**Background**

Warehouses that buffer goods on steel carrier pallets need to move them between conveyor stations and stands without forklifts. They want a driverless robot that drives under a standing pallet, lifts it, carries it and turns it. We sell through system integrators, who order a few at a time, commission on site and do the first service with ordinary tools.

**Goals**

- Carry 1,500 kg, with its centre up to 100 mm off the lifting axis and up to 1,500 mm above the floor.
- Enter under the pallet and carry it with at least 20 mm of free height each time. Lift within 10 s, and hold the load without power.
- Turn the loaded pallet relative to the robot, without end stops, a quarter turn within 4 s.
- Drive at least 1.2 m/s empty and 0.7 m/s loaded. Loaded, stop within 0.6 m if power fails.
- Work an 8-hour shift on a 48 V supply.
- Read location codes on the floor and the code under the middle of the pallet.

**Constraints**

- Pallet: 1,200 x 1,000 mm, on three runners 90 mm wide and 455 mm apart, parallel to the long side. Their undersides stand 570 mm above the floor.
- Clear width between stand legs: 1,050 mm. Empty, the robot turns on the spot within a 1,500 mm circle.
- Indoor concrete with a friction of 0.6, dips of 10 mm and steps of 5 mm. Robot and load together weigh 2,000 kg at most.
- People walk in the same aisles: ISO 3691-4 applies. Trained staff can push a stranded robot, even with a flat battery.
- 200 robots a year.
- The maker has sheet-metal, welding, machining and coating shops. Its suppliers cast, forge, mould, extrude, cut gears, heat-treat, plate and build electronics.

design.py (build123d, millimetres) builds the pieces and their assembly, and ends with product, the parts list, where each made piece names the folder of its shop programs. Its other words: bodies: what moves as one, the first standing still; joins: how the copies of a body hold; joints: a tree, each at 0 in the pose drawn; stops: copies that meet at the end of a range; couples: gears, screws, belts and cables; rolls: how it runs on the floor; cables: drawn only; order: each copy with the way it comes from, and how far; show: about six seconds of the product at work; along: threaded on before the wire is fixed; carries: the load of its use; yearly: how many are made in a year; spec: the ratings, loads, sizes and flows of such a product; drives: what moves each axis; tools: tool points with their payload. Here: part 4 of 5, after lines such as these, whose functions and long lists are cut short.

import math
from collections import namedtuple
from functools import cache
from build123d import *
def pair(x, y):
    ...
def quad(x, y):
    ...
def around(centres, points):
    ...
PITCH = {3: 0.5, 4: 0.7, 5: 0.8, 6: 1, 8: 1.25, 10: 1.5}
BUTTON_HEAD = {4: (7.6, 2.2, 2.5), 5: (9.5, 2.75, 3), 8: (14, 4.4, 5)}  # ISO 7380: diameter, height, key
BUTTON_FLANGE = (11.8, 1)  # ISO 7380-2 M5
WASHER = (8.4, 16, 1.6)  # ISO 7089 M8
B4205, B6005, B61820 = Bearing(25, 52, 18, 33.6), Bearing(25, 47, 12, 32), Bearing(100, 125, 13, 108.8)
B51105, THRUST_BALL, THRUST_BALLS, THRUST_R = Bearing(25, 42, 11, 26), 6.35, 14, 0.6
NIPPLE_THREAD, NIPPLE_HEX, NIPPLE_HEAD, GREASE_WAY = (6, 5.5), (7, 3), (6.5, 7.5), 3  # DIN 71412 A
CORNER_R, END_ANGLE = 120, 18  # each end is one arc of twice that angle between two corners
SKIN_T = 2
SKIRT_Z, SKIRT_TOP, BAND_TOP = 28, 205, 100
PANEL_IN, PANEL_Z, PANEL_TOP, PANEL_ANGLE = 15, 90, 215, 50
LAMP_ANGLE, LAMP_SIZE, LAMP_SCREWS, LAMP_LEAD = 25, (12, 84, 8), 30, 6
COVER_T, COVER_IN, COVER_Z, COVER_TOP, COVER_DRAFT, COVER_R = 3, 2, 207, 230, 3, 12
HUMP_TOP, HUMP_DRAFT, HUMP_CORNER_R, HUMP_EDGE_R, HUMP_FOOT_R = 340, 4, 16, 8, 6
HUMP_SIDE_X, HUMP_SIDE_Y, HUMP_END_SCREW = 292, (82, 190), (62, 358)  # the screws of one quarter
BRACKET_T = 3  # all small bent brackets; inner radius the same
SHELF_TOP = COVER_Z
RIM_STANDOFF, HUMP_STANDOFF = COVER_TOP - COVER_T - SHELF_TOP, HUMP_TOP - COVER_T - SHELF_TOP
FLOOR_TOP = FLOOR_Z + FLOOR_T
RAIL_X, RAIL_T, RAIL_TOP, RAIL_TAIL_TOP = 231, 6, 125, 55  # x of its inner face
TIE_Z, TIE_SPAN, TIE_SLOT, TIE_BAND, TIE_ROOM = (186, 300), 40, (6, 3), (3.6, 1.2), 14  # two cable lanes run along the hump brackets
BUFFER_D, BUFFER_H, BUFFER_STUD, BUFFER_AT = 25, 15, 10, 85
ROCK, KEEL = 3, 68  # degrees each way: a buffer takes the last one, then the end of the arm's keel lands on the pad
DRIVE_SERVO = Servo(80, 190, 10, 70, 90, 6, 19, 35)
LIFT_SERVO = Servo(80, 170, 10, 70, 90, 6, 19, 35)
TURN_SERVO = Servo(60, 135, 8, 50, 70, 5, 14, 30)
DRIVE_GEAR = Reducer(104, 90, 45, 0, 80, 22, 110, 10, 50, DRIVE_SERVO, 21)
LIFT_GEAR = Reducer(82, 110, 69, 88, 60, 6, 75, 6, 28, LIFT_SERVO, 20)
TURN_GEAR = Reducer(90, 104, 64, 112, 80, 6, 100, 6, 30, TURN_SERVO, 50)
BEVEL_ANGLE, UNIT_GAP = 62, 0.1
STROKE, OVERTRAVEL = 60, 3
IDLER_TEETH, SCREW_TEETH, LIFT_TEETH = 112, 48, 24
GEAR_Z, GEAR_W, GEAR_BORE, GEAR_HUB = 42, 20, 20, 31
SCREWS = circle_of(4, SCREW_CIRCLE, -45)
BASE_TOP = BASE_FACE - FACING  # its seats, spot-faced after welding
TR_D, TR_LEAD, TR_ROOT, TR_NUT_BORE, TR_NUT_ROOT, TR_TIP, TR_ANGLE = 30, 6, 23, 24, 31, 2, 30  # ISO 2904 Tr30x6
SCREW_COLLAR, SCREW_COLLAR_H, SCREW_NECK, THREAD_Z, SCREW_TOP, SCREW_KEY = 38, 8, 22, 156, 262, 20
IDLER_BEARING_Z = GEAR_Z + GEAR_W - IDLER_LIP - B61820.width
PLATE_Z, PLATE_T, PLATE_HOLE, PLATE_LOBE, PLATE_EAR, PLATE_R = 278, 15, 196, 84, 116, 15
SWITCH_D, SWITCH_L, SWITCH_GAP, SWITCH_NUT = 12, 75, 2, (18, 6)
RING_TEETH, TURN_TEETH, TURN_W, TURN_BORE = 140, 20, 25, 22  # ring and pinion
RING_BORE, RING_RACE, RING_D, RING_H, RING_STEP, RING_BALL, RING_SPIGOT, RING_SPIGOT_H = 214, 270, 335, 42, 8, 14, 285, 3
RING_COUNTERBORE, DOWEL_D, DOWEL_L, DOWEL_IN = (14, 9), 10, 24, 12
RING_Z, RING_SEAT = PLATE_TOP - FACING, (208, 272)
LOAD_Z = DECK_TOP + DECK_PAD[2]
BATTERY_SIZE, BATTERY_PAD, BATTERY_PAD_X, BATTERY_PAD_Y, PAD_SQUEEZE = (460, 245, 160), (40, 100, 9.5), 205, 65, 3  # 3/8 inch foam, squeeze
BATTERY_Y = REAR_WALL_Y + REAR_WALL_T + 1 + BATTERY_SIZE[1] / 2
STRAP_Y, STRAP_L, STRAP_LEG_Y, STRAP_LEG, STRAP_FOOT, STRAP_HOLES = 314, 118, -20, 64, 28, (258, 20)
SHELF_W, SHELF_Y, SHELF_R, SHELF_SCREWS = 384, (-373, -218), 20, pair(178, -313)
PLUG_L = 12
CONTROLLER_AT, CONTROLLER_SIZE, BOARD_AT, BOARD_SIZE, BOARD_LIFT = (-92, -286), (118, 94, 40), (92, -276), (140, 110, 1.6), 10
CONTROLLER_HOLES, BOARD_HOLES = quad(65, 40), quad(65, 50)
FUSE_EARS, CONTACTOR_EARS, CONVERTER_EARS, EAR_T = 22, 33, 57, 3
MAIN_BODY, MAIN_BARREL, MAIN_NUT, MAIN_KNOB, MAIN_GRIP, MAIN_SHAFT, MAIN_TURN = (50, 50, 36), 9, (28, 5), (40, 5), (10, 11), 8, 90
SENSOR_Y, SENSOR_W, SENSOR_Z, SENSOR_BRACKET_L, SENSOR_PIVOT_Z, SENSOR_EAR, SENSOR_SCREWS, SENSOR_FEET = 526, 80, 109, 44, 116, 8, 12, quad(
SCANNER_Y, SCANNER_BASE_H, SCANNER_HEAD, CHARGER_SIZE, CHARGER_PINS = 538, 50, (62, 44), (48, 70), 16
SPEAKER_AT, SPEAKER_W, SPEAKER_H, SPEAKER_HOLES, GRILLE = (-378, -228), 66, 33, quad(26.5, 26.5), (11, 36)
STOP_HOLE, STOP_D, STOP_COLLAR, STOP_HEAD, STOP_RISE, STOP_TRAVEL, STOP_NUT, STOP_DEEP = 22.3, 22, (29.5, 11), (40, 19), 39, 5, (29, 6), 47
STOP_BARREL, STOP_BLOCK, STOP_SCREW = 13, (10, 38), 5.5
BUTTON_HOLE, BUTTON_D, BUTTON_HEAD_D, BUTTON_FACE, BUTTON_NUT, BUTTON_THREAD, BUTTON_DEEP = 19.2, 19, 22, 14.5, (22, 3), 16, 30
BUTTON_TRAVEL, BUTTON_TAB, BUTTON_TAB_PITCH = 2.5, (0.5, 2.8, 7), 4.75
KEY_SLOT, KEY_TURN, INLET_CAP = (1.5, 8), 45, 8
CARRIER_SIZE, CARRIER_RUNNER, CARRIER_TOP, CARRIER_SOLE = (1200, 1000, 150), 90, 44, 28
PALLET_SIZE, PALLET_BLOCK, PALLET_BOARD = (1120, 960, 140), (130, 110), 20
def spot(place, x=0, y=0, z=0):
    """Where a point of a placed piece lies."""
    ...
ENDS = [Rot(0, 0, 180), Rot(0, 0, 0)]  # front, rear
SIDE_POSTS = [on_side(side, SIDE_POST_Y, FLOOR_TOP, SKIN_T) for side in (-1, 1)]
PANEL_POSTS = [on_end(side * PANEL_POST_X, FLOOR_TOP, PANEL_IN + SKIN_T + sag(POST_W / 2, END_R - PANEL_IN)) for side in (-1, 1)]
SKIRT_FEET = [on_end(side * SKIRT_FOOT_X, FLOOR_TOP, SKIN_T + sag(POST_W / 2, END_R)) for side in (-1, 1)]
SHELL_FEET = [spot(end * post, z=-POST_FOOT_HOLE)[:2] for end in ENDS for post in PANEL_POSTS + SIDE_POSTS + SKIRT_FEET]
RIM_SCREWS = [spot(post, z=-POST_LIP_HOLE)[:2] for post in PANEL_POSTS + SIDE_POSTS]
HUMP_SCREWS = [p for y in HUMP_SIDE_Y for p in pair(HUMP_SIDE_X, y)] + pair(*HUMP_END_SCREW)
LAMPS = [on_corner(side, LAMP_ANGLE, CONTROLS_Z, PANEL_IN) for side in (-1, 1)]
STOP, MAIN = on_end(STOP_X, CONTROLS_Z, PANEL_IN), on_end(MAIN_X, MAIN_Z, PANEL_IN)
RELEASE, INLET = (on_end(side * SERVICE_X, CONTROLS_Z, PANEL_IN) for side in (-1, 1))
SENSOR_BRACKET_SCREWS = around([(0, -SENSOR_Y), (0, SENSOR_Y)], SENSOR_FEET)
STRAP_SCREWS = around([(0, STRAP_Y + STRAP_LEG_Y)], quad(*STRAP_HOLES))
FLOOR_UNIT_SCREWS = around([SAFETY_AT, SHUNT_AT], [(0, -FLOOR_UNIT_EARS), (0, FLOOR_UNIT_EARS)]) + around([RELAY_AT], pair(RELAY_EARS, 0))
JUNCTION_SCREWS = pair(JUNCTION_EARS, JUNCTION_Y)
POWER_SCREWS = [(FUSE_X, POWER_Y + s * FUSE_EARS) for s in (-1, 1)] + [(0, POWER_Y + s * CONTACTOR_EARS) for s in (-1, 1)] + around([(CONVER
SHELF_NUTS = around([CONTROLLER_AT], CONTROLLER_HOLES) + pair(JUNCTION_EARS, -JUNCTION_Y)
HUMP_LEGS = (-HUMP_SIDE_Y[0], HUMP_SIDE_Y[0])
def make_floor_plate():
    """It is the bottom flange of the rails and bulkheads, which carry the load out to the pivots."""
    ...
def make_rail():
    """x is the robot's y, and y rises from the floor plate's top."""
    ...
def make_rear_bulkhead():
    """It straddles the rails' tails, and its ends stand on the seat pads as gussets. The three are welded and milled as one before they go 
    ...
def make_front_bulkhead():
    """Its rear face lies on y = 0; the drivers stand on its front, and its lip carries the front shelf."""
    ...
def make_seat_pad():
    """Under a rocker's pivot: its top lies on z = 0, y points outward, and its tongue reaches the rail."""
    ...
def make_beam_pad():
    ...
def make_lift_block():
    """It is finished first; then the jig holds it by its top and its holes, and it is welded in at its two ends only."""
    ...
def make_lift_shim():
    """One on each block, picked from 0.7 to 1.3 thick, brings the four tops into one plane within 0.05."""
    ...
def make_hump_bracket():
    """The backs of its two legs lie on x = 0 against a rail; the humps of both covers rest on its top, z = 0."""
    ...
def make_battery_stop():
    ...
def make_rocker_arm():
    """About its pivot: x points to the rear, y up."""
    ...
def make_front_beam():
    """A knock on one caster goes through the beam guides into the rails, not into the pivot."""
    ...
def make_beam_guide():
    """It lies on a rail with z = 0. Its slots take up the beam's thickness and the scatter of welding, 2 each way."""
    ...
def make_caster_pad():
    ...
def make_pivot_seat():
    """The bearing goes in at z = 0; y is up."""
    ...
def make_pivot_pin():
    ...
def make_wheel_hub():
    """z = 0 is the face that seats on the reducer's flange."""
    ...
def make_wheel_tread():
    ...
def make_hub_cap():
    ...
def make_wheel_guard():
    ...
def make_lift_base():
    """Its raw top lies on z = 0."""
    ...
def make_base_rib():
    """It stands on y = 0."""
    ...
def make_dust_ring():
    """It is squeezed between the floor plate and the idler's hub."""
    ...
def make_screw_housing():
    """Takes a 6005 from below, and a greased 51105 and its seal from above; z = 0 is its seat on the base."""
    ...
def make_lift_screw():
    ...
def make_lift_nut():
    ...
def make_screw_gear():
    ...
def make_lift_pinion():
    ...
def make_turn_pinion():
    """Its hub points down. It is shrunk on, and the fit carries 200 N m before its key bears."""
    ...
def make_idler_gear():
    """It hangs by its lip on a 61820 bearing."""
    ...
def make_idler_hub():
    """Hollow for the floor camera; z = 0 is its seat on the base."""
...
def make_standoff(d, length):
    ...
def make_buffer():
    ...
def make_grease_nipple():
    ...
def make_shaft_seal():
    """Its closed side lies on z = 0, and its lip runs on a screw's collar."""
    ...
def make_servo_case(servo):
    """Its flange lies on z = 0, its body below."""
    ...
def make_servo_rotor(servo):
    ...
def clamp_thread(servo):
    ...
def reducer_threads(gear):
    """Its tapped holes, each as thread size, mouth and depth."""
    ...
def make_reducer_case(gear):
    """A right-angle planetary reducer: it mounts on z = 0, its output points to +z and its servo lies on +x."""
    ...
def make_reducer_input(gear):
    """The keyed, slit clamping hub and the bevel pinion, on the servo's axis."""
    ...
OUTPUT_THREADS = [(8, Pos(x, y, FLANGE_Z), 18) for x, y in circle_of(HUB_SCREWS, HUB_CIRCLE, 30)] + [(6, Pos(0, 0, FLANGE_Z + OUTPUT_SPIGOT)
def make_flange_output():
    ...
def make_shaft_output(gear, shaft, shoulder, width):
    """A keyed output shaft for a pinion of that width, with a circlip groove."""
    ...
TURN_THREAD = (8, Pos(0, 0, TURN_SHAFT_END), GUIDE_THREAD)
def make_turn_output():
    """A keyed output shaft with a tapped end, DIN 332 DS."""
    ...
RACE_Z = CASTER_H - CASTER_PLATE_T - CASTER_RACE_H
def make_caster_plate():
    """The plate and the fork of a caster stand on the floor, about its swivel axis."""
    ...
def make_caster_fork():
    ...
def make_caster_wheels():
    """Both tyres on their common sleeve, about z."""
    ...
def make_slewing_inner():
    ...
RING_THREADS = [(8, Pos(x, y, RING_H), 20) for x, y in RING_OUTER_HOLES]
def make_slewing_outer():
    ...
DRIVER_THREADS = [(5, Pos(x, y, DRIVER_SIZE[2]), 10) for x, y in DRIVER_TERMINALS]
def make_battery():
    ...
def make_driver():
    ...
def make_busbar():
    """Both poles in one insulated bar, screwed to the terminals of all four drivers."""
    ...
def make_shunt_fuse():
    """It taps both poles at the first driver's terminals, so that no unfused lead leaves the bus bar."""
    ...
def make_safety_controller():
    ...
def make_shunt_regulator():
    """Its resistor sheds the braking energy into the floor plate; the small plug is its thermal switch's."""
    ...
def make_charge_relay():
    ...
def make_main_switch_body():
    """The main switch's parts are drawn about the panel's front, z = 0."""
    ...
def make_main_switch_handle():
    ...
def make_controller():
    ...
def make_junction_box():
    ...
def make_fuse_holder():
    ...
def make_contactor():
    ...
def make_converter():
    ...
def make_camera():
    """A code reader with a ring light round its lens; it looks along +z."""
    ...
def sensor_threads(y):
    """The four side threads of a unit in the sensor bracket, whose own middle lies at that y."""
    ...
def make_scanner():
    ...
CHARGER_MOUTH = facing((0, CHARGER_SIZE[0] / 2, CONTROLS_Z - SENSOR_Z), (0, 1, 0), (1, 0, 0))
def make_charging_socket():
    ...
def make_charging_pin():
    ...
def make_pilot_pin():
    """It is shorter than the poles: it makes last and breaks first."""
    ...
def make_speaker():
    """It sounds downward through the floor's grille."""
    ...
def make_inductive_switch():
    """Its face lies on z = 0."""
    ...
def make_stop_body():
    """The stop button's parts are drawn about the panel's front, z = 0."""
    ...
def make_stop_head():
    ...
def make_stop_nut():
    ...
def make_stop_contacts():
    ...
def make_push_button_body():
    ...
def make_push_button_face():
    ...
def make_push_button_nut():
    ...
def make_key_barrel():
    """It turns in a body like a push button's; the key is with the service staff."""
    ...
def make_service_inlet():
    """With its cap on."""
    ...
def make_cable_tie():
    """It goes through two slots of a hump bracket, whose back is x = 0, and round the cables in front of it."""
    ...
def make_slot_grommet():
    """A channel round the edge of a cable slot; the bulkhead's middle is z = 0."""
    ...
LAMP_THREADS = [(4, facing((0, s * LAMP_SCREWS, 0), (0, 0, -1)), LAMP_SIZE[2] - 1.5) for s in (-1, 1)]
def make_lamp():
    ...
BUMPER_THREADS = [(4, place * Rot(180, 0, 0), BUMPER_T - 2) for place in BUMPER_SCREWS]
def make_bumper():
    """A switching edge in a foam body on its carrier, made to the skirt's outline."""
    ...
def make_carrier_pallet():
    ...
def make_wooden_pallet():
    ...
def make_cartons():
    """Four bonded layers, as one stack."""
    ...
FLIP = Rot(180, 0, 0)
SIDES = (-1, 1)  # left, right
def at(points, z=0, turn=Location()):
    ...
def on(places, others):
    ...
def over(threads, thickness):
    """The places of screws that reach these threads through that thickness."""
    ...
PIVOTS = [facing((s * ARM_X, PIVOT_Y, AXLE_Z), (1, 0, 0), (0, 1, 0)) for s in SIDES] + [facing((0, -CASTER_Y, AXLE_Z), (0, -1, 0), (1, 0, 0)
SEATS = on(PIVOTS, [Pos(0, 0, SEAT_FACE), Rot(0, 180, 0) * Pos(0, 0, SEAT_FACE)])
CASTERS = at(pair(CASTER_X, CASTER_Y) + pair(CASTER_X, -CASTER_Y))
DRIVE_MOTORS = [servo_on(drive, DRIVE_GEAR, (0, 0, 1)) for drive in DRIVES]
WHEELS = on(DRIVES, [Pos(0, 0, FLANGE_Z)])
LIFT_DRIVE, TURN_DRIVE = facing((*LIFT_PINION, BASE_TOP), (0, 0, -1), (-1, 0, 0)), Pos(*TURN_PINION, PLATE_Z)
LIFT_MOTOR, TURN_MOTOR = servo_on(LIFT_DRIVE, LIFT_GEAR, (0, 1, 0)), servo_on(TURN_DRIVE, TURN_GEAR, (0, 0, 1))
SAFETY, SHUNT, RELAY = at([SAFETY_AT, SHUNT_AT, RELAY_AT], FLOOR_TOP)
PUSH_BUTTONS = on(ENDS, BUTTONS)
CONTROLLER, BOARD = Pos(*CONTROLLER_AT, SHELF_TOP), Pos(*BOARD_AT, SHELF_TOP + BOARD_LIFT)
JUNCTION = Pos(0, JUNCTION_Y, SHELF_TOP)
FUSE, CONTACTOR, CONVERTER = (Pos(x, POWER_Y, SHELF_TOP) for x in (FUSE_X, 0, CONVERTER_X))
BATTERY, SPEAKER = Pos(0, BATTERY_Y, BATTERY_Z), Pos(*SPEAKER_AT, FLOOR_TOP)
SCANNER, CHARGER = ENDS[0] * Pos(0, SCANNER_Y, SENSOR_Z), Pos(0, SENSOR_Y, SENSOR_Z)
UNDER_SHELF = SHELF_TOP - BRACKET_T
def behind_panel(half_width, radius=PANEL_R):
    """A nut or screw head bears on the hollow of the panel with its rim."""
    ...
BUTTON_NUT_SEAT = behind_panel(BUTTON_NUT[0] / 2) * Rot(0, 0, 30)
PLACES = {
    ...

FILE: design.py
    "Shelf screw": at(SHELF_SCREWS, SHELF_TOP),
    "Unit nut": at(SHELF_NUTS + JUNCTION_SCREWS + POWER_SCREWS, UNDER_SHELF, FLIP),
    "Standoff nut": on(ENDS, at(pair(*HUMP_END_SCREW), UNDER_SHELF, FLIP)),
    "Controller": [CONTROLLER],
    "Controller screw": on([CONTROLLER], at(CONTROLLER_HOLES, EAR_T)),
    "Board standoff": on([BOARD], at(BOARD_HOLES, -BOARD_LIFT)),
    "Safety board": [BOARD],
    "Board screw": on([BOARD], at(BOARD_HOLES, BOARD_SIZE[2])),
    "Junction box": on(ENDS, [JUNCTION]),
    "Junction screw": on(ENDS, at(JUNCTION_SCREWS, SHELF_TOP + EAR_T)),
    "Battery pad": at(around([(0, BATTERY_Y)], quad(BATTERY_PAD_X, BATTERY_PAD_Y)), FLOOR_TOP) + at(pair(BATTERY_PAD_X, STRAP_Y), UNDER_SHELF, FLIP),
    "Battery": [BATTERY],
    "Battery strap": [Pos(0, STRAP_Y, FLOOR_TOP)],
    "Strap screw": at(STRAP_SCREWS, FLOOR_TOP + BRACKET_T),
    "Main fuse": [FUSE],
    "Contactor": [CONTACTOR],
    "Converter": [CONVERTER],
    "Power screw": at(POWER_SCREWS, SHELF_TOP + EAR_T),
    "Sensor bracket": on(ENDS, [Pos(0, SENSOR_Y, FLOOR_TOP)]),
    "Sensor bracket screw": at(SENSOR_BRACKET_SCREWS, FLOOR_TOP + BRACKET_T),
    "Laser scanner": [SCANNER],
    "Charging socket": [CHARGER],
    "Charging pin": on([CHARGER * CHARGER_MOUTH], at(pair(CHARGER_PINS, 0), -CHARGER_PINS)),
    "Pilot pin": [CHARGER * CHARGER_MOUTH * Pos(0, 0, -CHARGER_PINS)],
    "Tilt screw": on([SCANNER], over(sensor_threads(SCANNER_Y), BRACKET_T)) + on([CHARGER], over(sensor_threads(SENSOR_Y), BRACKET_T)),
    "Speaker": [SPEAKER],
    "Speaker screw": on([SPEAKER], at(SPEAKER_HOLES, EAR_T)),
    "Safety controller": [SAFETY],
    "Shunt regulator": [SHUNT],
    "Charge relay": [RELAY],
    "Floor unit screw": at(FLOOR_UNIT_SCREWS, FLOOR_TOP + EAR_T),
    "Cable tie": [end * Pos(RAIL_X + RAIL_T, y, z) for end, lanes in zip(ENDS, (TIE_Z[:1], TIE_Z)) for y in HUMP_LEGS for z in lanes],
    # shell
    "End panel": ENDS[:1],
    "Rear panel": ENDS[1:],
    "Panel post": on(ENDS, PANEL_POSTS),
    "Stop button body": on(ENDS, [STOP]),
    "Stop button head": on(ENDS, [STOP]),
    "Stop button nut": on(ENDS, [STOP * behind_panel(STOP_NUT[0] / 2)]),
    "Stop button contacts": on(ENDS, [STOP]),
    "Push button body": PUSH_BUTTONS,
    "Push button face": PUSH_BUTTONS,
    "Push button nut": on(PUSH_BUTTONS, [BUTTON_NUT_SEAT]),
    "Key switch body": [RELEASE],
    "Key switch barrel": [RELEASE],
    "Key switch nut": [RELEASE * BUTTON_NUT_SEAT],
    "Service inlet": [INLET],
    "Service inlet nut": [INLET * BUTTON_NUT_SEAT],
    "Main switch body": [MAIN],
    "Main switch nut": [MAIN],
    "Main switch handle": [MAIN],
    "Corner lamp": on(ENDS, LAMPS),
    "Lamp screw": on(on(ENDS, LAMPS), [Pos(0, s * LAMP_SCREWS, -SKIN_T) * behind_panel(BUTTON_HEAD[4][0] / 2, CORNER_R - PANEL_IN - SKIN_T) * FLIP for s in SIDES]),
    "Skirt": ENDS,
    "Sill": on(ENDS, [Pos(0, 0, BAND_TOP)]),
    "Skirt post": on(ENDS, SIDE_POSTS),
    "Skirt foot": on(ENDS, SKIRT_FEET),
    "Bumper": ENDS,
    "Bumper screw": on(ENDS, over(BUMPER_THREADS, SKIN_T)),
    "Shell screw": at(SHELL_FEET, FLOOR_TOP + BRACKET_T),
    "Post nut": on(ENDS, at(RIM_SCREWS, UNDER_SHELF, FLIP)),
    "Rim standoff": on(ENDS, at(RIM_SCREWS, SHELF_TOP)),
    "Hump standoff": on(ENDS, at(pair(*HUMP_END_SCREW), SHELF_TOP)),
    "Top cover": ENDS,
    "Column collar": on(ENDS, [Pos(0, 0, HUMP_TOP)]),
    "Rim screw": on(ENDS, at(RIM_SCREWS, COVER_TOP)),
    "Hump screw": on(ENDS, at(HUMP_SCREWS, HUMP_TOP)),
    # load
    "Carrier pallet": [Pos(0, 0, LOAD_Z)],
    "Wooden pallet": [Pos(0, 0, LOAD_Z + CARRIER_SIZE[2])],
    "Cartons": [Pos(0, 0, LOAD_Z + CARRIER_SIZE[2] + PALLET_SIZE[2])],
}

# The screws, by name: standard, thread, length.
SCREW_SIZES = {
    "Seat screw": ("ISO4762", 10, 25), "Caster screw": ("ISO4762", 8, 20), "Drive reducer screw": ("ISO4762", 10, 35), "Drive motor screw": ("ISO4762", 6, 20),
    "Wheel screw": ("ISO4762", 8, 30), "Hub cap screw": ("ISO10642", 6, 30), "Guard screw": ("ISO4762", 5, 8), "Base screw": ("ISO4762", 8, 25),
    "Housing screw": ("ISO4762", 6, 20), "Idler hub screw": ("ISO4762", 6, 20), "Lift reducer screw": ("ISO4762", 6, 20), "Lift motor screw": ("ISO4762", 6, 20),
    "Guide cap screw": ("ISO10642", 8, 25), "Lift plate screw": ("ISO4762", 6, 25), "Limit bracket screw": ("ISO4762", 5, 12),
    "Bridge screw": ("ISO4762", 5, 12), "Camera screw": ("ISO4762", 3, 6), "Turn reducer screw": ("ISO4762", 6, 25), "Turn motor screw": ("ISO4762", 5, 16),
    "Ring screw": ("ISO4762", 8, 40), "Column screw": ("ISO4762", 8, 25), "Deck screw": ("ISO7380", 8, 16), "Driver screw": ("ISO4762", 4, 8),
    "Shelf screw": ("ISO4762", 4, 8), "Controller screw": ("ISO4762", 4, 8), "Board screw": ("ISO4762", 3, 6), "Junction screw": ("ISO4762", 4, 8),
    "Strap screw": ("ISO4762", 5, 8), "Power screw": ("ISO4762", 4, 8), "Sensor bracket screw": ("ISO4762", 5, 8), "Tilt screw": ("ISO4762", 5, 12),
    "Speaker screw": ("ISO4762", 4, 8), "Lamp screw": ("ISO7380", 4, 8), "Bumper screw": ("ISO7380", 4, 8), "Shell screw": ("ISO4762", 5, 8),
    "Rim screw": ("ISO7380-2", 5, 10), "Hump screw": ("ISO7380-2", 5, 10), "Collar screw": ("ISO4762", 5, 16),
    "Terminal screw": ("ISO4762", 5, 20), "Floor unit screw": ("ISO4762", 4, 8), "Shunt fuse screw": ("ISO4762", 5, 35),
    "Beam guide screw": ("ISO4762", 8, 20), "Guide post screw": ("ISO4762", 8, 25), "Pinion cap screw": ("ISO10642", 8, 25),
}


def placed(name, part):
    return [place * part for place in PLACES[name]]


def screws(name):
    standard, d, length = SCREW_SIZES[name]
    return placed(name, {"ISO4762": make_cap_screw, "ISO7380": make_button_screw, "ISO7380-2": make_flanged_screw, "ISO10642": make_sunk_screw}[standard](d, length))


if __name__ == "__main__":
    assembly = Compound(children=[
        *placed("Floor plate", make_floor_plate()),  # Floor plate
        *placed("Rail", make_rail()),  # Rail
        *placed("Rear bulkhead", make_rear_bulkhead()),  # Rear bulkhead
        *placed("Front bulkhead", make_front_bulkhead()),  # Front bulkhead
        *placed("Seat pad", make_seat_pad()),  # Seat pad
        *placed("Beam pad", make_beam_pad()),  # Beam pad
        *placed("Lift block", make_lift_block()),  # Lift block
        *placed("Lift shim", make_lift_shim()),  # Lift shim
        *placed("Base dowel", make_dowel()),  # Base dowel
        *placed("Dust ring", make_dust_ring()),  # Dust ring
        *placed("Hump bracket", make_hump_bracket()),  # Hump bracket
        *placed("Bracket nut", make_clinch_nut(5)),  # Bracket nut
        *placed("Slot grommet", make_slot_grommet()),  # Slot grommet
        *placed("Battery stop", make_battery_stop()),  # Battery stop
        *placed("Rocker arm", make_rocker_arm()),  # Rocker arm
        *placed("Front beam", make_front_beam()),  # Front beam
        *placed("Beam guide", make_beam_guide()),  # Beam guide
        *placed("Beam guide washer", make_ring(*WASHER)),  # Beam guide washer
        *screws("Beam guide screw"),  # Beam guide screw
        *placed("Pivot pin", make_pivot_pin()),  # Pivot pin
        *placed("Pivot seat", make_pivot_seat()),  # Pivot seat
        *placed("Pivot bearing outer", make_outer_ring(B4205)),  # Pivot bearing outer
        *placed("Pivot bearing inner", make_inner_ring(B4205)),  # Pivot bearing inner
        *screws("Seat screw"),  # Seat screw
        *placed("Rocker buffer", make_buffer()),  # Rocker buffer
        *placed("Caster pad", make_caster_pad()),  # Caster pad
        *placed("Caster plate", make_caster_plate()),  # Caster plate
        *placed("Caster fork", make_caster_fork()),  # Caster fork
        *placed("Caster wheels", make_caster_wheels()),  # Caster wheels
        *screws("Caster screw"),  # Caster screw
        *placed("Drive reducer case", make_reducer_case(DRIVE_GEAR)),  # Drive reducer case
        *placed("Drive reducer input", make_reducer_input(DRIVE_GEAR)),  # Drive reducer input
        *placed("Drive reducer output", make_flange_output()),  # Drive reducer output
        *screws("Drive reducer screw"),  # Drive reducer screw
        *placed("Drive motor case", make_servo_case(DRIVE_SERVO)),  # Drive motor case
        *placed("Drive motor rotor", make_servo_rotor(DRIVE_SERVO)),  # Drive motor rotor
        *screws("Drive motor screw"),  # Drive motor screw
        *placed("Wheel hub", make_wheel_hub()),  # Wheel hub
        *placed("Wheel tread", make_wheel_tread()),  # Wheel tread
        *screws("Wheel screw"),  # Wheel screw
        *placed("Hub cap", make_hub_cap()),  # Hub cap
        *screws("Hub cap screw"),  # Hub cap screw
        *placed("Wheel guard", make_wheel_guard()),  # Wheel guard
        *screws("Guard screw"),  # Guard screw
        *placed("Lift base", make_lift_base()),  # Lift base
        *placed("Base rib", make_base_rib()),  # Base rib
        *screws("Base screw"),  # Base screw
        *placed("Screw housing", make_screw_housing()),  # Screw housing
        *screws("Housing screw"),  # Housing screw
        *placed("Screw bearing outer", make_outer_ring(B6005)),  # Screw bearing outer
        *placed("Screw bearing inner", make_inner_ring(B6005)),  # Screw bearing inner
        *placed("Thrust housing washer", make_thrust_washer(B51105.ring, B51105.outside)),  # Thrust housing washer
        *placed("Thrust balls", make_thrust_balls()),  # Thrust balls
        *placed("Thrust shaft washer", make_thrust_washer(B51105.bore, B51105.outside - 2 * UNIT_GAP)),  # Thrust shaft washer
        *placed("Shaft seal", make_shaft_seal()),  # Shaft seal
        *placed("Lift screw", make_lift_screw()),  # Lift screw
        *placed("Gear key", make_key(GEAR_BORE, SCREW_KEY)),  # Gear key
        *placed("Screw gear", make_screw_gear()),  # Screw gear
        *placed("Gear circlip", make_circlip(GEAR_BORE)),  # Gear circlip
        *placed("Idler hub", make_idler_hub()),  # Idler hub
        *screws("Idler hub screw"),  # Idler hub screw
        *placed("Idler bearing inner", make_inner_ring(B61820)),  # Idler bearing inner
        *placed("Idler bearing outer", make_outer_ring(B61820)),  # Idler bearing outer
        *placed("Idler circlip", make_circlip(B61820.bore)),  # Idler circlip
        *placed("Idler gear", make_idler_gear()),  # Idler gear
        *placed("Lift reducer case", make_reducer_case(LIFT_GEAR)),  # Lift reducer case
        *placed("Lift reducer input", make_reducer_input(LIFT_GEAR)),  # Lift reducer input
        *placed("Lift reducer output", make_shaft_output(LIFT_GEAR, GEAR_BORE, BASE_TOP - GEAR_Z - GEAR_W, GEAR_W)),  # Lift reducer output
        *screws("Lift reducer screw"),  # Lift reducer screw
        *placed("Lift motor case", make_servo_case(LIFT_SERVO)),  # Lift motor case
        *placed("Lift motor rotor", make_servo_rotor(LIFT_SERVO)),  # Lift motor rotor
        *screws("Lift motor screw"),  # Lift motor screw
        *placed("Lift pinion", make_lift_pinion()),  # Lift pinion
        *placed("Guide post", make_guide_post()),  # Guide post
        *screws("Guide post screw"),  # Guide post screw
        *placed("Guide cap", make_guide_cap()),  # Guide cap
        *screws("Guide cap screw"),  # Guide cap screw
        *placed("Guide bush", make_guide_bush()),  # Guide bush
        *placed("Lift nut", make_lift_nut()),  # Lift nut
        *placed("Grease nipple", make_grease_nipple()),  # Grease nipple
        *placed("Lift plate", make_lift_plate()),  # Lift plate
        *screws("Lift plate screw"),  # Lift plate screw
        *placed("Limit bracket", make_limit_bracket()),  # Limit bracket
        *screws("Limit bracket screw"),  # Limit bracket screw
        *placed("Inductive switch", make_inductive_switch()),  # Inductive switch
        *placed("Switch nut", make_nut(SWITCH_D, *SWITCH_NUT)),  # Switch nut
        *placed("Camera bridge", make_camera_bridge()),  # Camera bridge
        *screws("Bridge screw"),  # Bridge screw
        *placed("Code camera", make_camera()),  # Code camera
        *screws("Camera screw"),  # Camera screw
        *placed("Turn reducer case", make_reducer_case(TURN_GEAR)),  # Turn reducer case
        *placed("Turn reducer input", make_reducer_input(TURN_GEAR)),  # Turn reducer input
        *placed("Turn reducer output", make_turn_output()),  # Turn reducer output
        *screws("Turn reducer screw"),  # Turn reducer screw
        *placed("Turn motor case", make_servo_case(TURN_SERVO)),  # Turn motor case
        *placed("Turn motor rotor", make_servo_rotor(TURN_SERVO)),  # Turn motor rotor
        *screws("Collar screw"),  # Collar screw
        *screws("Turn motor screw"),  # Turn motor screw
        *placed("Turn pinion", make_turn_pinion()),  # Turn pinion
        *placed("Pinion cap", make_pinion_cap()),  # Pinion cap
        *screws("Pinion cap screw"),  # Pinion cap screw
        *placed("Ring dowel", make_dowel()),  # Ring dowel
        *placed("Slewing inner ring", make_slewing_inner()),  # Slewing inner ring
        *placed("Slewing outer ring", make_slewing_outer()),  # Slewing outer ring
        *screws("Ring screw"),  # Ring screw
        *placed("Column foot", make_column_foot()),  # Column foot
        *placed("Column", make_column()),  # Column
        *placed("Column head", make_column_head()),  # Column head
        *screws("Column screw"),  # Column screw
        *placed("Deck", make_deck()),  # Deck
        *placed("Long rib", make_long_rib()),  # Long rib
        *placed("Cross rib", make_cross_rib()),  # Cross rib
        *screws("Deck screw"),  # Deck screw
        *placed("Deck pad", make_deck_pad()),  # Deck pad
        *placed("Deck pane", make_deck_pane()),  # Deck pane
        *placed("Servo driver", make_driver()),  # Servo driver
        *screws("Driver screw"),  # Driver screw
        *placed("Bus bar", make_busbar()),  # Bus bar
        *screws("Terminal screw"),  # Terminal screw
        *placed("Shunt fuse", make_shunt_fuse()),  # Shunt fuse
        *screws("Shunt fuse screw"),  # Shunt fuse screw
        *placed("Front shelf", make_front_shelf()),  # Front shelf
        *screws("Shelf screw"),  # Shelf screw
        *placed("Unit nut", make_clinch_nut(4)),  # Unit nut
        *placed("Standoff nut", make_clinch_nut(5)),  # Standoff nut
        *placed("Controller", make_controller()),  # Controller
        *screws("Controller screw"),  # Controller screw
        *placed("Board standoff", make_standoff(3, BOARD_LIFT)),  # Board standoff
        *placed("Safety board", make_safety_board()),  # Safety board
        *screws("Board screw"),  # Board screw
        *placed("Junction box", make_junction_box()),  # Junction box
        *screws("Junction screw"),  # Junction screw
        *placed("Battery pad", make_battery_pad()),  # Battery pad
        *placed("Battery", make_battery()),  # Battery
        *placed("Battery strap", make_battery_strap()),  # Battery strap
        *screws("Strap screw"),  # Strap screw
        *placed("Main fuse", make_fuse_holder()),  # Main fuse
        *placed("Contactor", make_contactor()),  # Contactor
        *placed("Converter", make_converter()),  # Converter
        *screws("Power screw"),  # Power screw
        *placed("Sensor bracket", make_sensor_bracket()),  # Sensor bracket
        *screws("Sensor bracket screw"),  # Sensor bracket screw
        *placed("Laser scanner", make_scanner()),  # Laser scanner
        *placed("Charging socket", make_charging_socket()),  # Charging socket
        *placed("Charging pin", make_charging_pin()),  # Charging pin
        *placed("Pilot pin", make_pilot_pin()),  # Pilot pin
        *screws("Tilt screw"),  # Tilt screw
        *placed("Speaker", make_speaker()),  # Speaker
        *screws("Speaker screw"),  # Speaker screw
        *placed("Safety controller", make_safety_controller()),  # Safety controller
        *placed("Shunt regulator", make_shunt_regulator()),  # Shunt regulator
        *placed("Charge relay", make_charge_relay()),  # Charge relay
        *screws("Floor unit screw"),  # Floor unit screw

        *placed("Cable tie", make_cable_tie()),  # Cable tie
        *placed("End panel", make_end_panel()),  # End panel
        *placed("Rear panel", make_rear_panel()),  # Rear panel
        *placed("Panel post", make_shell_post()),  # Panel post
        *placed("Stop button body", make_stop_body()),  # Stop button body
        *placed("Stop button head", make_stop_head()),  # Stop button head
        *placed("Stop button nut", make_stop_nut()),  # Stop button nut
        *placed("Stop button contacts", make_stop_contacts()),  # Stop button contacts
        *placed("Push button body", make_push_button_body()),  # Push button body
        *placed("Push button face", make_push_button_face()),  # Push button face
        *placed("Push button nut", make_push_button_nut()),  # Push button nut
        *placed("Key switch body", make_push_button_body()),  # Key switch body
        *placed("Key switch barrel", make_key_barrel()),  # Key switch barrel
        *placed("Key switch nut", make_push_button_nut()),  # Key switch nut
        *placed("Service inlet", make_service_inlet()),  # Service inlet
        *placed("Service inlet nut", make_push_button_nut()),  # Service inlet nut
        *placed("Main switch body", make_main_switch_body()),  # Main switch body
        *placed("Main switch nut", make_nut(STOP_D, *MAIN_NUT)),  # Main switch nut
        *placed("Main switch handle", make_main_switch_handle()),  # Main switch handle
        *placed("Corner lamp", make_lamp()),  # Corner lamp
        *screws("Lamp screw"),  # Lamp screw
        *placed("Skirt", make_skirt()),  # Skirt
        *placed("Sill", make_sill()),  # Sill
        *placed("Skirt post", make_shell_post()),  # Skirt post
        *placed("Skirt foot", make_skirt_foot()),  # Skirt foot
        *placed("Bumper", make_bumper()),  # Bumper
        *screws("Bumper screw"),  # Bumper screw
        *screws("Shell screw"),  # Shell screw
        *placed("Post nut", make_clinch_nut(5)),  # Post nut
        *placed("Rim standoff", make_standoff(5, RIM_STANDOFF)),  # Rim standoff
        *placed("Hump standoff", make_standoff(5, HUMP_STANDOFF)),  # Hump standoff
        *placed("Top cover", make_top_cover()),  # Top cover
        *placed("Column collar", make_column_collar()),  # Column collar
        *screws("Rim screw"),  # Rim screw
        *screws("Hump screw"),  # Hump screw
        *placed("Carrier pallet", make_carrier_pallet()),  # Carrier pallet
        *placed("Wooden pallet", make_wooden_pallet()),  # Wooden pallet
        *placed("Cartons", make_cartons()),  # Cartons
    ])


# ================================================================ the product
def copies(name, *numbers):
    return [f"{name}-{k}" for k in numbers or range(1, len(PLACES[name]) + 1)]


def every(*names):
    return [copy for name in names for copy in copies(name)]


def share(k, of, *names):
    """The k-th of so many equal shares of these pieces' copies, counted from 0."""
    return [copy for name in names for n in [len(PLACES[name]) // of] for copy in copies(name)[k * n:(k + 1) * n]]


def place_of(copy):
    name, _, number = copy.rpartition("-")
    return PLACES[name][int(number) - 1]


def axis_of(place):
    return [round(v, 6) for v in Plane(place).z_dir]


# ---------------------------------------------------------------- pieces
BLACK, YELLOW, GREY = "#1c1c1e paint", "#f4bc14 paint", "#4b4b4e plastic"
S355, DC01, BRONZE = "structural steel S355", "steel DC01", "phosphor bronze"


def made(material, finish, *names):
    return {name: {"folder": name.lower().replace(" ", "_"), "material": material, "finish": finish} for name in names}


def bought(what, material, finish, grams, **more):
    return {"bought": what, "material": material, "finish": finish, "grams": grams, **more}


def female(holes):
    return [{"male": False, "d": d, "pitch": PITCH[d], "from": spot(mouth), "to": spot(mouth, z=-depth)} for d, mouth, depth in holes]


def thread(male, d, pitch, start, end):
    return {"male": male, "d": d, "pitch": pitch, "from": [0, 0, start], "to": [0, 0, end]}


def standoff(d, length, grams):
    flats, stud, depth = STANDOFF[d]
    return bought(f"male-female hexagon standoff M{d} x {length} + {stud}, {flats} across flats, brass", "brass", "nickel", grams,
                  threads=[thread(True, d, PITCH[d], 0, -stud), thread(False, d, PITCH[d], length, length - depth)])


def drive_unit(name, gear, motor, rating, motor_grams, reducer_grams, **output):
    case_grams, input_grams, output_grams = reducer_grams
    reducer = f"right-angle planetary reducer {gear.ratio}:1, {rating}, IP65"
    return {f"{name} motor case": bought(motor, "aluminium", "black paint", 0.75 * motor_grams),
            f"{name} motor rotor": bought(motor, "steel", "bright steel", 0.25 * motor_grams),
            f"{name} reducer case": bought(reducer, "aluminium", "aluminium", case_grams, threads=female(reducer_threads(gear))),
            f"{name} reducer input": bought(reducer, "steel", "bright steel", input_grams, threads=female([clamp_thread(gear.servo)])),
            f"{name} reducer output": bought(reducer, "steel", "blackened steel", output_grams, **output)}


THRUST = "thrust ball bearing 51105, 25 x 42 x 11"
DOUBLE_ROW = "double-row deep groove ball bearing 4205-2RS, 25 x 52 x 18, static 14 kN"
THIN = "thin section bearing 100 x 125 x 13, radial, 18.3 kN"
CASTER = "twin-wheel swivel castor 100 x 60, antistatic polyurethane, plate 100 x 100, 600 kg at 6 km/h"  # its tyres drain the frame's charge to the floor
SLEWING = "four-point slewing ring bearing 214 x 355 x 42, sealed, 140 hardened outer teeth module 2.5, 200 kN"
STOP_BUTTON = "emergency stop button 22 mm, 40 mm head, twist release, 2 NC"
KEY_SWITCH = "panel key switch 19 mm, spring return, 2 NO"
SERVICE_INLET = "panel power socket 19 mm, 24 V 8 A, two poles, keyed, with cap"
PUSH_BUTTON = "panel push button 19 mm, momentary, flush, 5 A"
CHARGING = "docking charge socket 60 V 60 A, two poles and a pilot"
MAIN_SWITCH = "battery main switch 48 V 150 A, 22 mm, lockable"

PIECES = {
    **made(S355, BLACK, "Floor plate", "Rail", "Rear bulkhead", "Front bulkhead", "Seat pad", "Beam pad", "Lift block", "Hump bracket", "Battery stop",
           "Rocker arm", "Front beam", "Caster pad", "Column foot", "Column", "Column head", "Deck", "Long rib", "Cross rib", "Sensor bracket"),
    **made(S355, "zinc steel", "Pivot seat", "Lift base", "Base rib", "Lift plate", "Screw housing", "Idler hub", "Battery strap"),
    **made(S355, YELLOW, "Skirt foot"),
    **made("alloy steel 42CrMo4", "blackened steel", "Pivot pin", "Idler gear"),
    **made("case-hardening steel 16MnCr5", "blackened steel", "Screw gear", "Lift pinion", "Turn pinion"),
    **made("steel C45", "bright steel", "Lift screw"),
    **made("steel C45", "chrome", "Guide post"),
    **made("steel C45", "blackened steel", "Guide cap", "Pinion cap"),
    **made(BRONZE, "bronze", "Lift nut", "Guide bush", "Beam guide"),
    **made("aluminium 6061-T6", BLACK, "Wheel hub"),
    **made("aluminium 6061-T6", "aluminium", "Hub cap"),
    **made("TPU", "black rubber", "Wheel tread"),
    **made("rubber NBR", "black rubber", "Deck pad"),
    **made("foam", "black rubber", "Battery pad", "Dust ring"),
    **made(DC01, "zinc steel", "Limit bracket", "Camera bridge", "Front shelf", "Lift shim"),
    **made(DC01, BLACK, "Wheel guard", "End panel", "Rear panel"),
    **made(DC01, YELLOW, "Skirt", "Sill"),
    "Panel post": {"folder": "shell_post", "material": S355, "finish": BLACK},
    "Skirt post": {"folder": "shell_post", "material": S355, "finish": YELLOW},
    **made("ABS", GREY, "Top cover"),
    **made("ABS", "black plastic", "Column collar"),
    **made("acrylic", "clear", "Deck pane"),
    **made("FR4", "green", "Safety board"),
    **{name: {"bought": f"{standard} M{d}x{length}"} for name, (standard, d, length) in SCREW_SIZES.items() if standard != "ISO7380-2"},
    **{name: bought(f"flanged button head screw M{d} x {length}, flange {BUTTON_FLANGE[0]}", "steel", "zinc steel", 2.8, threads=[thread(True, d, PITCH[d], 0, -length)])
       for name, (standard, d, length) in SCREW_SIZES.items() if standard == "ISO7380-2"},
    **{name: {"bought": f"CLINCH M{d}"} for name, d in (("Bracket nut", 5), ("Standoff nut", 5), ("Post nut", 5), ("Unit nut", 4))},
    "Switch nut": {"bought": "ISO4035 M12x1"},
    "Beam guide washer": {"bought": "ISO7089 M8"},
    **{name: {"bought": f"ISO2338 {DOWEL_D}x{DOWEL_L}"} for name in ("Ring dowel", "Base dowel")},
    "Pivot bearing inner": bought(DOUBLE_ROW, "bearing steel", "ground steel", 70),
    "Pivot bearing outer": bought(DOUBLE_ROW, "bearing steel", "ground steel", 100),
    **{f"Screw bearing {ring}": {"bought": "BEARING 6005"} for ring in ("inner", "outer")},
    "Idler bearing inner": bought(THIN, "bearing steel", "ground steel", 127),
    "Idler bearing outer": bought(THIN, "bearing steel", "ground steel", 180),
    "Thrust housing washer": bought(THRUST, "bearing steel 100Cr6", "ground steel", 22),
    "Thrust balls": bought(THRUST, "bearing steel 100Cr6", "bright steel", 15),
    "Thrust shaft washer": bought(THRUST, "bearing steel 100Cr6", "ground steel", 23),
    "Shaft seal": bought("radial shaft seal 38 x 50 x 7, NBR", "rubber NBR", "black rubber", 9),
    "Grease nipple": bought("grease nipple M6, DIN 71412 A, straight", "steel", "zinc steel", 3, threads=[thread(True, NIPPLE_THREAD[0], 1, 0, -NIPPLE_THREAD[1])]),
    "Gear key": bought("parallel key DIN6885 A 6 x 6 x 20, steel C45", "steel C45", "bright steel", 5),
    "Gear circlip": bought("shaft circlip DIN 471 20 x 1.2, groove 19 x 1.3", "spring steel", "blackened spring steel", 1.3, flexible=True),
    "Idler circlip": bought("shaft circlip DIN 471 100 x 3, groove 96.5 x 3.15", "spring steel", "blackened spring steel", 51),
    "Rocker buffer": bought("polyurethane bump stop 25 x 15, M6 stud", "rubber", "#c98a2b rubber", 16, threads=[thread(True, 6, 1, 0, -BUFFER_STUD)]),
    "Board standoff": standoff(3, BOARD_LIFT, 2),
    "Rim standoff": standoff(5, RIM_STANDOFF, 14),
    "Hump standoff": standoff(5, HUMP_STANDOFF, 95),
    "Caster plate": bought(CASTER, "steel", "zinc steel", 750),
    "Caster fork": bought(CASTER, "steel", "zinc steel", 750),
    "Caster wheels": bought(CASTER, "polyurethane on steel", "#3a3a3c plastic", 1300),
    **drive_unit("Drive", DRIVE_GEAR, "servo motor 48 V 1000 W, 3.2 N m, 3000 rpm, with spring brake of 3.2 N m and encoder", "250 N m, flange output 10 kN", 3600, (2950, 330, 2300), threads=female(OUTPUT_THREADS)),
    **drive_unit("Lift", LIFT_GEAR, "servo motor 48 V 750 W, 2.4 N m, 3000 rpm, with spring brake and encoder", "110 N m", 3100, (2500, 290, 560)),
    **drive_unit("Turn", TURN_GEAR, "servo motor 48 V 400 W, 1.3 N m, 3000 rpm, with spring brake and encoder", "160 N m, output on taper roller bearings, 6 kN radial", 1600, (3400, 190, 600),
                 threads=female([TURN_THREAD])),
    "Slewing inner ring": bought(SLEWING, "alloy steel 42CrMo4", "blackened steel", 5600),
    "Slewing outer ring": bought(SLEWING, "alloy steel 42CrMo4", "blackened steel", 8800, threads=female(RING_THREADS)),
    "Battery": bought("lithium iron phosphate battery 48 V 60 Ah, 100 A, 200 A for 10 s, with BMS protection, thermistor, CAN, on/off input, fused charge port and two handles",
                      "steel", "#2f5d8a paint", 25000),
    "Main fuse": bought("main fuse holder 58 V with 100 A fuse and 10 A tap", "PA6", "#b23a2a plastic", 140),
    "Contactor": bought("DC contactor 48 V 150 A with precharge and mirror contact, coil 24 V", "PA6", "black plastic", 400),
    "Converter": bought("DC converter 48 V to 24 V 200 W with output diode", "aluminium", "aluminium", 380),
    "Servo driver": bought("servo driver 48 V 30 A, 80 A peak, CANopen, safe torque off, encoder echo, brake output with a supply of its own and a release input",
                           "aluminium", "#30343a paint", 480, threads=female(DRIVER_THREADS)),
    "Bus bar": bought("insulated two-pole bus bar 60 V 150 A, eight M5 terminals", "PA6", "black plastic", 380),
    "Shunt fuse": bought("two-pole bus bar tap 58 V with 30 A MIDI fuse", "PA6", "#b23a2a plastic", 45),
    "Shunt regulator": bought("shunt regulator 48 V with braking resistor and thermal switch, 5 kW for 1 s, 100 W", "aluminium", "aluminium", 520),
    "Charge relay": bought("charge relay 60 V 60 A with 40 A fuse, pilot input", "PA6", "black plastic", 160),
    "Safety controller": bought("safety controller 24 V 5 W, PL e, with 16 safe inputs, inputs for two 8k2 edges and four encoders, and 12 outputs", "PA6", "yellow plastic", 450),
    "Controller": bought("vehicle controller 24 V 20 W with inertial unit, CAN, Ethernet and wireless link", "aluminium", "aluminium", 650),
    "Junction box": bought("passive junction box, 7 ports M8, 24 V", "PA6", "grey plastic", 70),
    "Code camera": bought("code reading camera 24 V 4 W with ring light", "aluminium", "#2b3f73 paint", 160),
    "Laser scanner": bought("safety laser scanner 24 V 6 W, 270 degrees, two outputs, six switched field sets", "aluminium", "black plastic", 600, threads=female(sensor_threads(SCANNER_Y))),
    "Charging socket": bought(CHARGING, "PA6-GF30", "black plastic", 330, threads=female(sensor_threads(SENSOR_Y))),
    "Charging pin": bought(CHARGING, "copper", "copper", 9),
    "Pilot pin": bought(CHARGING, "copper", "copper", 1),
    "Speaker": bought("loudspeaker 66 x 66, 8 ohm 5 W, cased", "steel", "black plastic", 140),
    "Inductive switch": bought("inductive safety switch M12 x 1, 24 V, two outputs, PL d, flush, 4 mm on all metals", "brass", "nickel", 28,
                               threads=[thread(True, SWITCH_D, 1, 0, PLUG_L - SWITCH_L)]),
    "Stop button body": bought(STOP_BUTTON, "PA6", "yellow plastic", 14, threads=[thread(True, STOP_D, 1.5, -STOP_BARREL, -0.5)]),
    "Stop button head": bought(STOP_BUTTON, "PA6", "red plastic", 14),
    "Stop button nut": bought(STOP_BUTTON, "PA6", "grey plastic", 4, threads=[thread(False, STOP_D, 1.5, -SKIN_T - STOP_NUT[1], -SKIN_T)]),
    "Stop button contacts": bought(STOP_BUTTON, "PA6", "grey plastic", 28),
    "Push button face": bought(PUSH_BUTTON, "stainless steel 304", "stainless steel", 3.6),
    "Key switch barrel": bought(KEY_SWITCH, "nickel brass", "nickel", 7),
    **{name: bought(unit, "stainless steel 304", "stainless steel", grams, threads=[thread(True, BUTTON_D, 1, 0, -BUTTON_THREAD)])
       for name, unit, grams in (("Push button body", PUSH_BUTTON, 22), ("Key switch body", KEY_SWITCH, 24), ("Service inlet", SERVICE_INLET, 32))},
    **{name: bought(unit, "nickel brass", "nickel", 4, threads=[thread(False, BUTTON_D, 1, -SKIN_T, -SKIN_T - BUTTON_NUT[1])])
       for name, unit in (("Push button nut", PUSH_BUTTON), ("Key switch nut", KEY_SWITCH), ("Service inlet nut", SERVICE_INLET))},
    "Main switch body": bought(MAIN_SWITCH, "PA6", "black plastic", 190, threads=[thread(True, STOP_D, 1.5, -SKIN_T, MAIN_BARREL)]),
    "Main switch nut": bought(MAIN_SWITCH, "nickel brass", "nickel", 12, threads=[thread(False, STOP_D, 1.5, 0, MAIN_NUT[1])]),
    "Main switch handle": bought(MAIN_SWITCH, "PA6", "red plastic", 13),
    "Corner lamp": bought("LED marker lamp 24 V 1 W, 84 x 12", "PC", "#d8dce0 plastic", 14, threads=female(LAMP_THREADS)),
    "Bumper": bought("switching safety edge 38 high on its carrier, two wires with 8k2 end resistor, 20 mm overtravel", "rubber EPDM", "#38383a rubber", 1400, threads=female(BUMPER_THREADS)),
    "Slot grommet": bought("grommet strip for 4 mm sheet, cut to length", "rubber EPDM", "black rubber", 4),
    "Cable tie": bought("nylon cable tie 3.6 x 1.2, closed and cut", "PA6", "black plastic", 0.6, flexible=True),
    "Carrier pallet": bought("steel carrier pallet 1200 x 1000", "steel", "#2f8fe8 paint", 32000, prop=True),
    "Wooden pallet": bought("wooden pallet 1120 x 960", "pine", "pine", 18000, prop=True),
    "Cartons": bought("four layers of cartons", "card", "#d9b48f paint", 400000, prop=True),
}
for name in ("Rim screw", "Wheel screw", "Deck screw"):
    PIECES[name]["finish"] = "blackened steel"

# ---------------------------------------------------------------- bodies, joints and gearing
HANDS = ("left", "right")
CASTER_CARRIERS = ("left rocker", "right rocker", "front beam", "front beam")
CASTER_PARTS = ("Caster pad", "Caster plate", "Caster screw")
PIVOT_PARTS = ("Pivot pin", "Pivot bearing inner")

BODIES = {
    "frame": copies("Floor plate"),
    **{f"{hand} rocker": share(k, 2, "Rocker arm", "Drive reducer case", "Drive reducer screw", "Drive motor case", "Drive motor screw")
                         + share(k, 3, *PIVOT_PARTS) + share(k, 4, *CASTER_PARTS) for k, hand in enumerate(HANDS)},
    **{f"{hand} wheel": share(k, 2, "Drive reducer output", "Wheel hub", "Wheel tread", "Wheel screw", "Hub cap", "Hub cap screw") for k, hand in enumerate(HANDS)},
    **{f"{hand} rotor": share(k, 2, "Drive motor rotor", "Drive reducer input") + copies("Collar screw", k + 1) for k, hand in enumerate(HANDS)},
    "front beam": copies("Front beam") + share(2, 3, *PIVOT_PARTS) + share(1, 2, *CASTER_PARTS),
    **{f"caster fork {k}": copies("Caster fork", k) for k in range(1, 5)},
    **{f"caster wheels {k}": copies("Caster wheels", k) for k in range(1, 5)},
    **{f"screw {k + 1}": share(k, 4, "Lift screw", "Gear key", "Screw gear", "Screw bearing inner", "Thrust shaft washer") + copies("Gear circlip", k + 1) for k in range(4)},
    **{f"thrust balls {k}": copies("Thrust balls", k) for k in range(1, 5)},
    "idler": every("Idler gear", "Idler bearing outer"),
    "lift pinion": every("Lift reducer output", "Lift pinion") + copies("Gear circlip", 5),
    "lift rotor": every("Lift motor rotor", "Lift reducer input") + copies("Collar screw", 3),
    "carriage": every("Lift plate", "Lift nut", "Guide bush", "Grease nipple", "Lift plate screw", "Turn reducer case", "Turn reducer screw", "Turn motor case", "Turn motor screw",
                      "Ring dowel", "Slewing inner ring", "Ring screw") + copies("Inductive switch", 3) + copies("Switch nut", 5, 6),
    "turn pinion": every("Turn reducer output", "Turn pinion", "Pinion cap", "Pinion cap screw"),
    "turn rotor": every("Turn motor rotor", "Turn reducer input") + copies("Collar screw", 4),
    "deck": every("Slewing outer ring", "Column foot", "Column", "Column head", "Column screw", "Deck", "Long rib", "Cross rib", "Deck screw", "Deck pad", "Deck pane",
                  "Carrier pallet", "Wooden pallet", "Cartons"),
    **{f"stop button {k}": copies("Stop button head", k) for k in range(1, 3)},
    **{f"push button {k + 1}": [face] for k, face in enumerate(copies("Push button face"))},
    "main switch": copies("Main switch handle"),
    "brake key": copies("Key switch barrel"),
}

X, Y, Z = (1, 0, 0), (0, 1, 0), (0, 0, 1)


def hinge(name, fixed, place, axis=None, moves=None, **more):
    return {"name": name, "type": "hinge", "on": fixed, "moves": moves or name, "at": spot(place), "axis": axis or axis_of(place), **more}


LIFT_RANGE = [-STROKE - OVERTRAVEL, OVERTRAVEL]
ROCKERS, ARMS = ("left rocker", "right rocker", "front beam"), every("Rocker arm", "Front beam")
JOINTS = [
    *[hinge(name, "frame", pivot, range=[-ROCK, ROCK], holds_by="load") for name, pivot in zip(ROCKERS, PIVOTS)],
    *[hinge(f"{hand} wheel", f"{hand} rocker", WHEELS[k], X) for k, hand in enumerate(HANDS)],
    *[hinge(f"{hand} rotor", f"{hand} rocker", DRIVE_MOTORS[k]) for k, hand in enumerate(HANDS)],
    *[hinge(f"caster swivel {k + 1}", carrier, CASTERS[k] * Pos(0, 0, RACE_Z), moves=f"caster fork {k + 1}", holds_by="load") for k, carrier in enumerate(CASTER_CARRIERS)],
    *[hinge(f"caster wheels {k + 1}", f"caster fork {k + 1}", PLACES["Caster wheels"][k]) for k in range(4)],
    {"name": "lift", "type": "slide", "on": "frame", "moves": "carriage", "at": [0, 0, PLATE_Z], "axis": Z, "range": LIFT_RANGE},
    *[hinge(f"screw {k + 1}", "frame", Pos(*SCREWS[k], BASE_TOP)) for k in range(4)],
    *[hinge(f"thrust balls {k + 1}", "frame", PLACES["Thrust balls"][k]) for k in range(4)],
    hinge("idler", "frame", Pos(0, 0, IDLER_BEARING_Z)),
    hinge("lift pinion", "frame", LIFT_DRIVE, Z),
    hinge("lift rotor", "frame", LIFT_MOTOR),
    hinge("turntable", "carriage", Pos(0, 0, RING_Z + RING_H / 2), moves="deck"),
    hinge("turn pinion", "carriage", TURN_DRIVE),
    hinge("turn rotor", "carriage", TURN_MOTOR),
    hinge("main switch", "frame", MAIN, range=[0, MAIN_TURN], holds_by=every("Main switch handle", "Main switch body")),
    hinge("brake key", "frame", RELEASE, range=[0, KEY_TURN], holds_by=every("Key switch barrel", "Key switch body")),
    *[{"name": f"{name} {k + 1}", "type": "slide", "on": "frame", "moves": f"{name} {k + 1}", "at": spot(place), "axis": axis_of(place * FLIP), "range": [0, travel]}
      for name, part, travel in (("stop button", "Stop button head", STOP_TRAVEL), ("push button", "Push button face", BUTTON_TRAVEL)) for k, place in enumerate(PLACES[part])],
]

STOPS = [
    *[{"joint": name, "at": s * ROCK, "between": [arm, pad]} for name, arm, pad in zip(ROCKERS, ARMS, every("Seat pad", "Beam pad")) for s in SIDES],
    {"joint": "lift", "at": LIFT_RANGE[0], "between": ["Guide bush-1", "Guide post-1"]},
    {"joint": "lift", "at": LIFT_RANGE[1], "between": ["Guide bush-1", "Guide cap-1"]},
]


def couple(follows, drive, ratio, follower, driver, **more):
    return {"follows": follows, "drive": drive, "ratio": ratio, "between": [follower, driver], **more}


COUPLES = [
    *[couple(f"{hand} rotor", f"{hand} wheel", SIDES[k] * DRIVE_GEAR.ratio, f"Drive reducer input-{k + 1}", f"Drive reducer output-{k + 1}", unit=True) for k, hand in enumerate(HANDS)],
    *[couple(f"screw {k}", "lift", -360 / TR_LEAD, f"Lift screw-{k}", f"Lift nut-{k}") for k in range(1, 5)],
    couple("idler", "screw 1", -SCREW_TEETH / IDLER_TEETH, "Idler gear-1", "Screw gear-1"),
    couple("lift pinion", "screw 1", -SCREW_TEETH / LIFT_TEETH, "Lift pinion-1", "Screw gear-1"),
    couple("lift rotor", "lift pinion", LIFT_GEAR.ratio, "Lift reducer input-1", "Lift reducer output-1", unit=True),
    couple("turn pinion", "turntable", -RING_TEETH / TURN_TEETH, "Turn pinion-1", "Slewing outer ring-1"),
    couple("turn rotor", "turn pinion", TURN_GEAR.ratio, "Turn reducer input-1", "Turn reducer output-1", unit=True),
]

# At 3000 rpm. Wheels: 3.2 N m x 21 x 0.95. Lift: 2.4 N m x 40 x 0.88 on screws of 33 % efficiency. Turntable: 1.3 N m x 350 x 0.85.
# The rated load takes 15.5 kN. Upward the lift has its full force. Downward, and past either limit switch, its driver gives 35 N m at the screws:
# that frees the rated load up to a friction of 0.23, and puts 12 kN on the hard stops, 3 kN on each circlip and bearing.
# The pallet camera reads how a pallet stands, and the turntable lines the pads up with its runners before each lift.
# Speeds: 1.5 m/s empty, 0.8 m/s loaded, 0.1 m/s astern; on the spot 25 deg/s empty and 12 loaded, so that a flank stops within the bumper's give.
# Load: 1500 kg, its centre within 100 of the column's axis and up to 1500 above the floor.
# Loaded, the drivers ramp at 0.5 m/s2, and over 0.1 m/s they give rated torque only, which is 0.7 m/s2; the brakes give 0.75.
#   The front casters stay down to 2.0 m/s2 with the load centred and 1150 high, to 1.1 with it 100 aft, and to 0.8 with it also 1500 high.
#   In a brake stop the lighter wheel needs a friction of 0.43 at most; the floor must give 0.6.
# Steps in the floor: 5 mm. Up to 0.1 m/s the wheels have their peak torque both ways, 3.2 kN. From rest a step takes 2.9 kN forward and 2.7 astern,
#   3.2 astern with the load 100 aft. With the load well forward the front casters take it rolling, from 0.3 m/s, or aslant, one after the other.
MOTOR_SPEED = 3000 * 6
LIFT_RATIO, TURN_RATIO = LIFT_GEAR.ratio * SCREW_TEETH / LIFT_TEETH, TURN_GEAR.ratio * RING_TEETH / TURN_TEETH
DRIVEN = [
    *[{"joint": f"{hand} wheel", "by": share(k, 2, "Drive motor case", "Drive motor rotor"), "rated": 63, "peak": 160, "speed": round(MOTOR_SPEED / DRIVE_GEAR.ratio), "brake": True}
      for k, hand in enumerate(HANDS)],
    {"joint": "lift", "by": every("Lift motor case", "Lift motor rotor"), "rated": 28000, "peak": 45000, "speed": MOTOR_SPEED / LIFT_RATIO / 360 * TR_LEAD, "brake": True},
    {"joint": "turntable", "by": every("Turn motor case", "Turn motor rotor"), "rated": 380, "peak": 700, "speed": round(MOTOR_SPEED / TURN_RATIO), "brake": True},
]


def joined(kind, firsts, seconds):
    """Each of the firsts to its share of the seconds."""
    return [[copy, seconds[k * len(seconds) // len(firsts)], kind] for k, copy in enumerate(firsts)]


PANELS = every("End panel", "Rear panel")
SHELF_UNIT_NUTS, STRAP_UNIT_NUTS = copies("Unit nut")[:len(SHELF_NUTS)], copies("Unit nut")[len(SHELF_NUTS):]
JOINS = [
    # MIG fillet welds
    *joined("weld", every("Rail", "Rear bulkhead", "Front bulkhead", "Seat pad", "Beam pad", "Lift block", "Battery stop"), copies("Floor plate")),
    *[[copy, rail, "weld"] for rail in copies("Rail") for copy in every("Rear bulkhead", "Front bulkhead", "Beam pad")],
    *joined("weld", copies("Seat pad"), copies("Rail")), *joined("weld", copies("Seat pad"), copies("Rear bulkhead")),
    *joined("weld", copies("Lift block", 1, 3, 2, 4), copies("Rail")), *joined("weld", copies("Hump bracket"), copies("Rail")),
    *joined("weld", copies("Caster pad"), copies("Rocker arm") + 2 * copies("Front beam")),
    *joined("weld", every("Column foot", "Column head"), copies("Column")), *joined("weld", copies("Base rib"), copies("Lift base")),
    *joined("weld", every("Long rib", "Cross rib"), copies("Deck")), *[[cross, rib, "weld"] for cross in copies("Cross rib") for rib in copies("Long rib")],
    # TIG stitches from the inside
    *joined("weld", copies("Panel post"), PANELS),
    *[join for name in ("Sill", "Skirt post", "Skirt foot") for join in joined("weld", copies(name), copies("Skirt"))],
    *joined("press", copies("Pivot pin"), ARMS),
    *joined("press", copies("Pivot bearing outer"), copies("Pivot seat")), *joined("press", copies("Pivot bearing inner"), copies("Pivot pin")),
    *joined("press", copies("Screw bearing outer"), copies("Screw housing")), *joined("press", copies("Screw bearing inner"), copies("Lift screw")),
    *joined("press", copies("Thrust shaft washer"), copies("Lift screw")), *joined("press", copies("Gear key"), copies("Lift screw")),
    ["Idler bearing outer-1", "Idler gear-1", "glue"],  # retaining compound
    ["Idler bearing inner-1", "Idler hub-1", "press"], ["Idler circlip-1", "Idler hub-1", "snap"],
    *joined("press", copies("Ring dowel"), copies("Lift plate")), *joined("press", copies("Base dowel"), copies("Lift block", 2, 4)),
    ["Turn pinion-1", "Turn reducer output-1", "press"],  # warmed to 120 C
    *joined("press", copies("Shaft seal"), copies("Screw housing")),
    *joined("press", copies("Bracket nut"), copies("Hump bracket")), *joined("press", copies("Standoff nut"), every("Front shelf", "Battery strap")),
    *joined("press", copies("Post nut"), share(0, 2, "Panel post", "Skirt post") + share(1, 2, "Panel post", "Skirt post")),
    *joined("press", SHELF_UNIT_NUTS, copies("Front shelf")), *joined("press", STRAP_UNIT_NUTS, copies("Battery strap")),
    *joined("snap", copies("Slot grommet"), copies("Front bulkhead")),
    *[join for name in ("Drive", "Lift", "Turn") for join in joined("clamp", copies(f"{name} reducer input"), copies(f"{name} motor rotor"))],
    *joined("tie", copies("Cable tie", 1, 2), copies("Hump bracket", 1)), *joined("tie", copies("Cable tie", 3, 4, 5, 6), copies("Hump bracket", 2)),
    *joined("overmould", copies("Wheel tread"), copies("Wheel hub")),
    *joined("glue", every("Deck pad", "Deck pane"), copies("Deck")), *joined("glue", copies("Column collar"), copies("Top cover")), ["Dust ring-1", "Floor plate-1", "glue"],
    *joined("glue", copies("Battery pad", 1, 2, 3, 4), copies("Floor plate")), *joined("glue", copies("Battery pad", 5, 6), copies("Battery strap")),
    *[["Carrier pallet-1", pad, "rests"] for pad in copies("Deck pad")], ["Wooden pallet-1", "Carrier pallet-1", "rests"], ["Cartons-1", "Wooden pallet-1", "rests"],
]

# ---------------------------------------------------------------- order of assembly
# Every screw into steel or aluminium is set with medium threadlocker. A bearing's inner ring is backed while its shaft is pressed in.
# Thrust bearings, gears, nuts, bushes and beam guides are packed with lithium grease NLGI 2; the six nipples get more every 500 hours, with the covers off.
DOWNWARD = (0, 0, -1)


def put(names, way=Z, travel=None, **more):
    names = [names] if isinstance(names, str) else names
    return [{"put": names, "from": list(way), "travel": travel or 400, **more}]


def first(names):
    return [{"put": [names] if isinstance(names, str) else names}]


def fit(names, travel=None, back=False):
    """Copies that come in along their own z, one step for each direction; screws travel their length."""
    steps = {}
    for copy in names:
        way = tuple(-v if back else v for v in axis_of(place_of(copy)))
        steps.setdefault((way, travel or SCREW_SIZES[copy.rpartition("-")[0]][2] + 2), []).append(copy)
    return [step for (way, far), some in steps.items() for step in put(some, way, far)]


def group(name, steps, way=Z, travel=None, **more):
    return [{"group": name, "steps": steps}] + ([{"put": [f"@{name}"], **more}] if "path" in more else put(f"@{name}", way, travel, **more))


def bearing(name, k):
    return [f"{name} bearing outer-{k}", f"{name} bearing inner-{k}"]


def pivot_steps(k):
    steps = fit(copies("Pivot pin", k + 1), 60)
    for n in (2 * k + 1, 2 * k + 2):
        way = axis_of(SEATS[n - 1])
        steps += group(f"pivot seat {n}", first(f"Pivot seat-{n}") + put(bearing("Pivot", n), [-v for v in way], 20), way, 25)
    return steps


def caster_steps(k):
    bolts = share(k, 4, "Caster screw")
    return put(share(k, 4, "Caster plate", "Caster fork", "Caster wheels"), DOWNWARD, 30) + [{"put": bolts[n::2], "path": [[0, 0, -22], [side * 70, 0, 0]]} for n, side in enumerate(SIDES)]


def reducer_steps(name, k=0, of=1):
    parts = share(k, of, f"{name} reducer case", f"{name} reducer input", f"{name} reducer output")
    return put(parts, [-v for v in axis_of(place_of(parts[0]))], 80) + fit(share(k, of, f"{name} reducer screw"))


def motor_steps(name, collar, k=0, of=1):
    return fit(share(k, of, f"{name} motor case", f"{name} motor rotor"), 40, back=True) + fit(share(k, of, f"{name} motor screw")) + fit(copies("Collar screw", collar), 55)
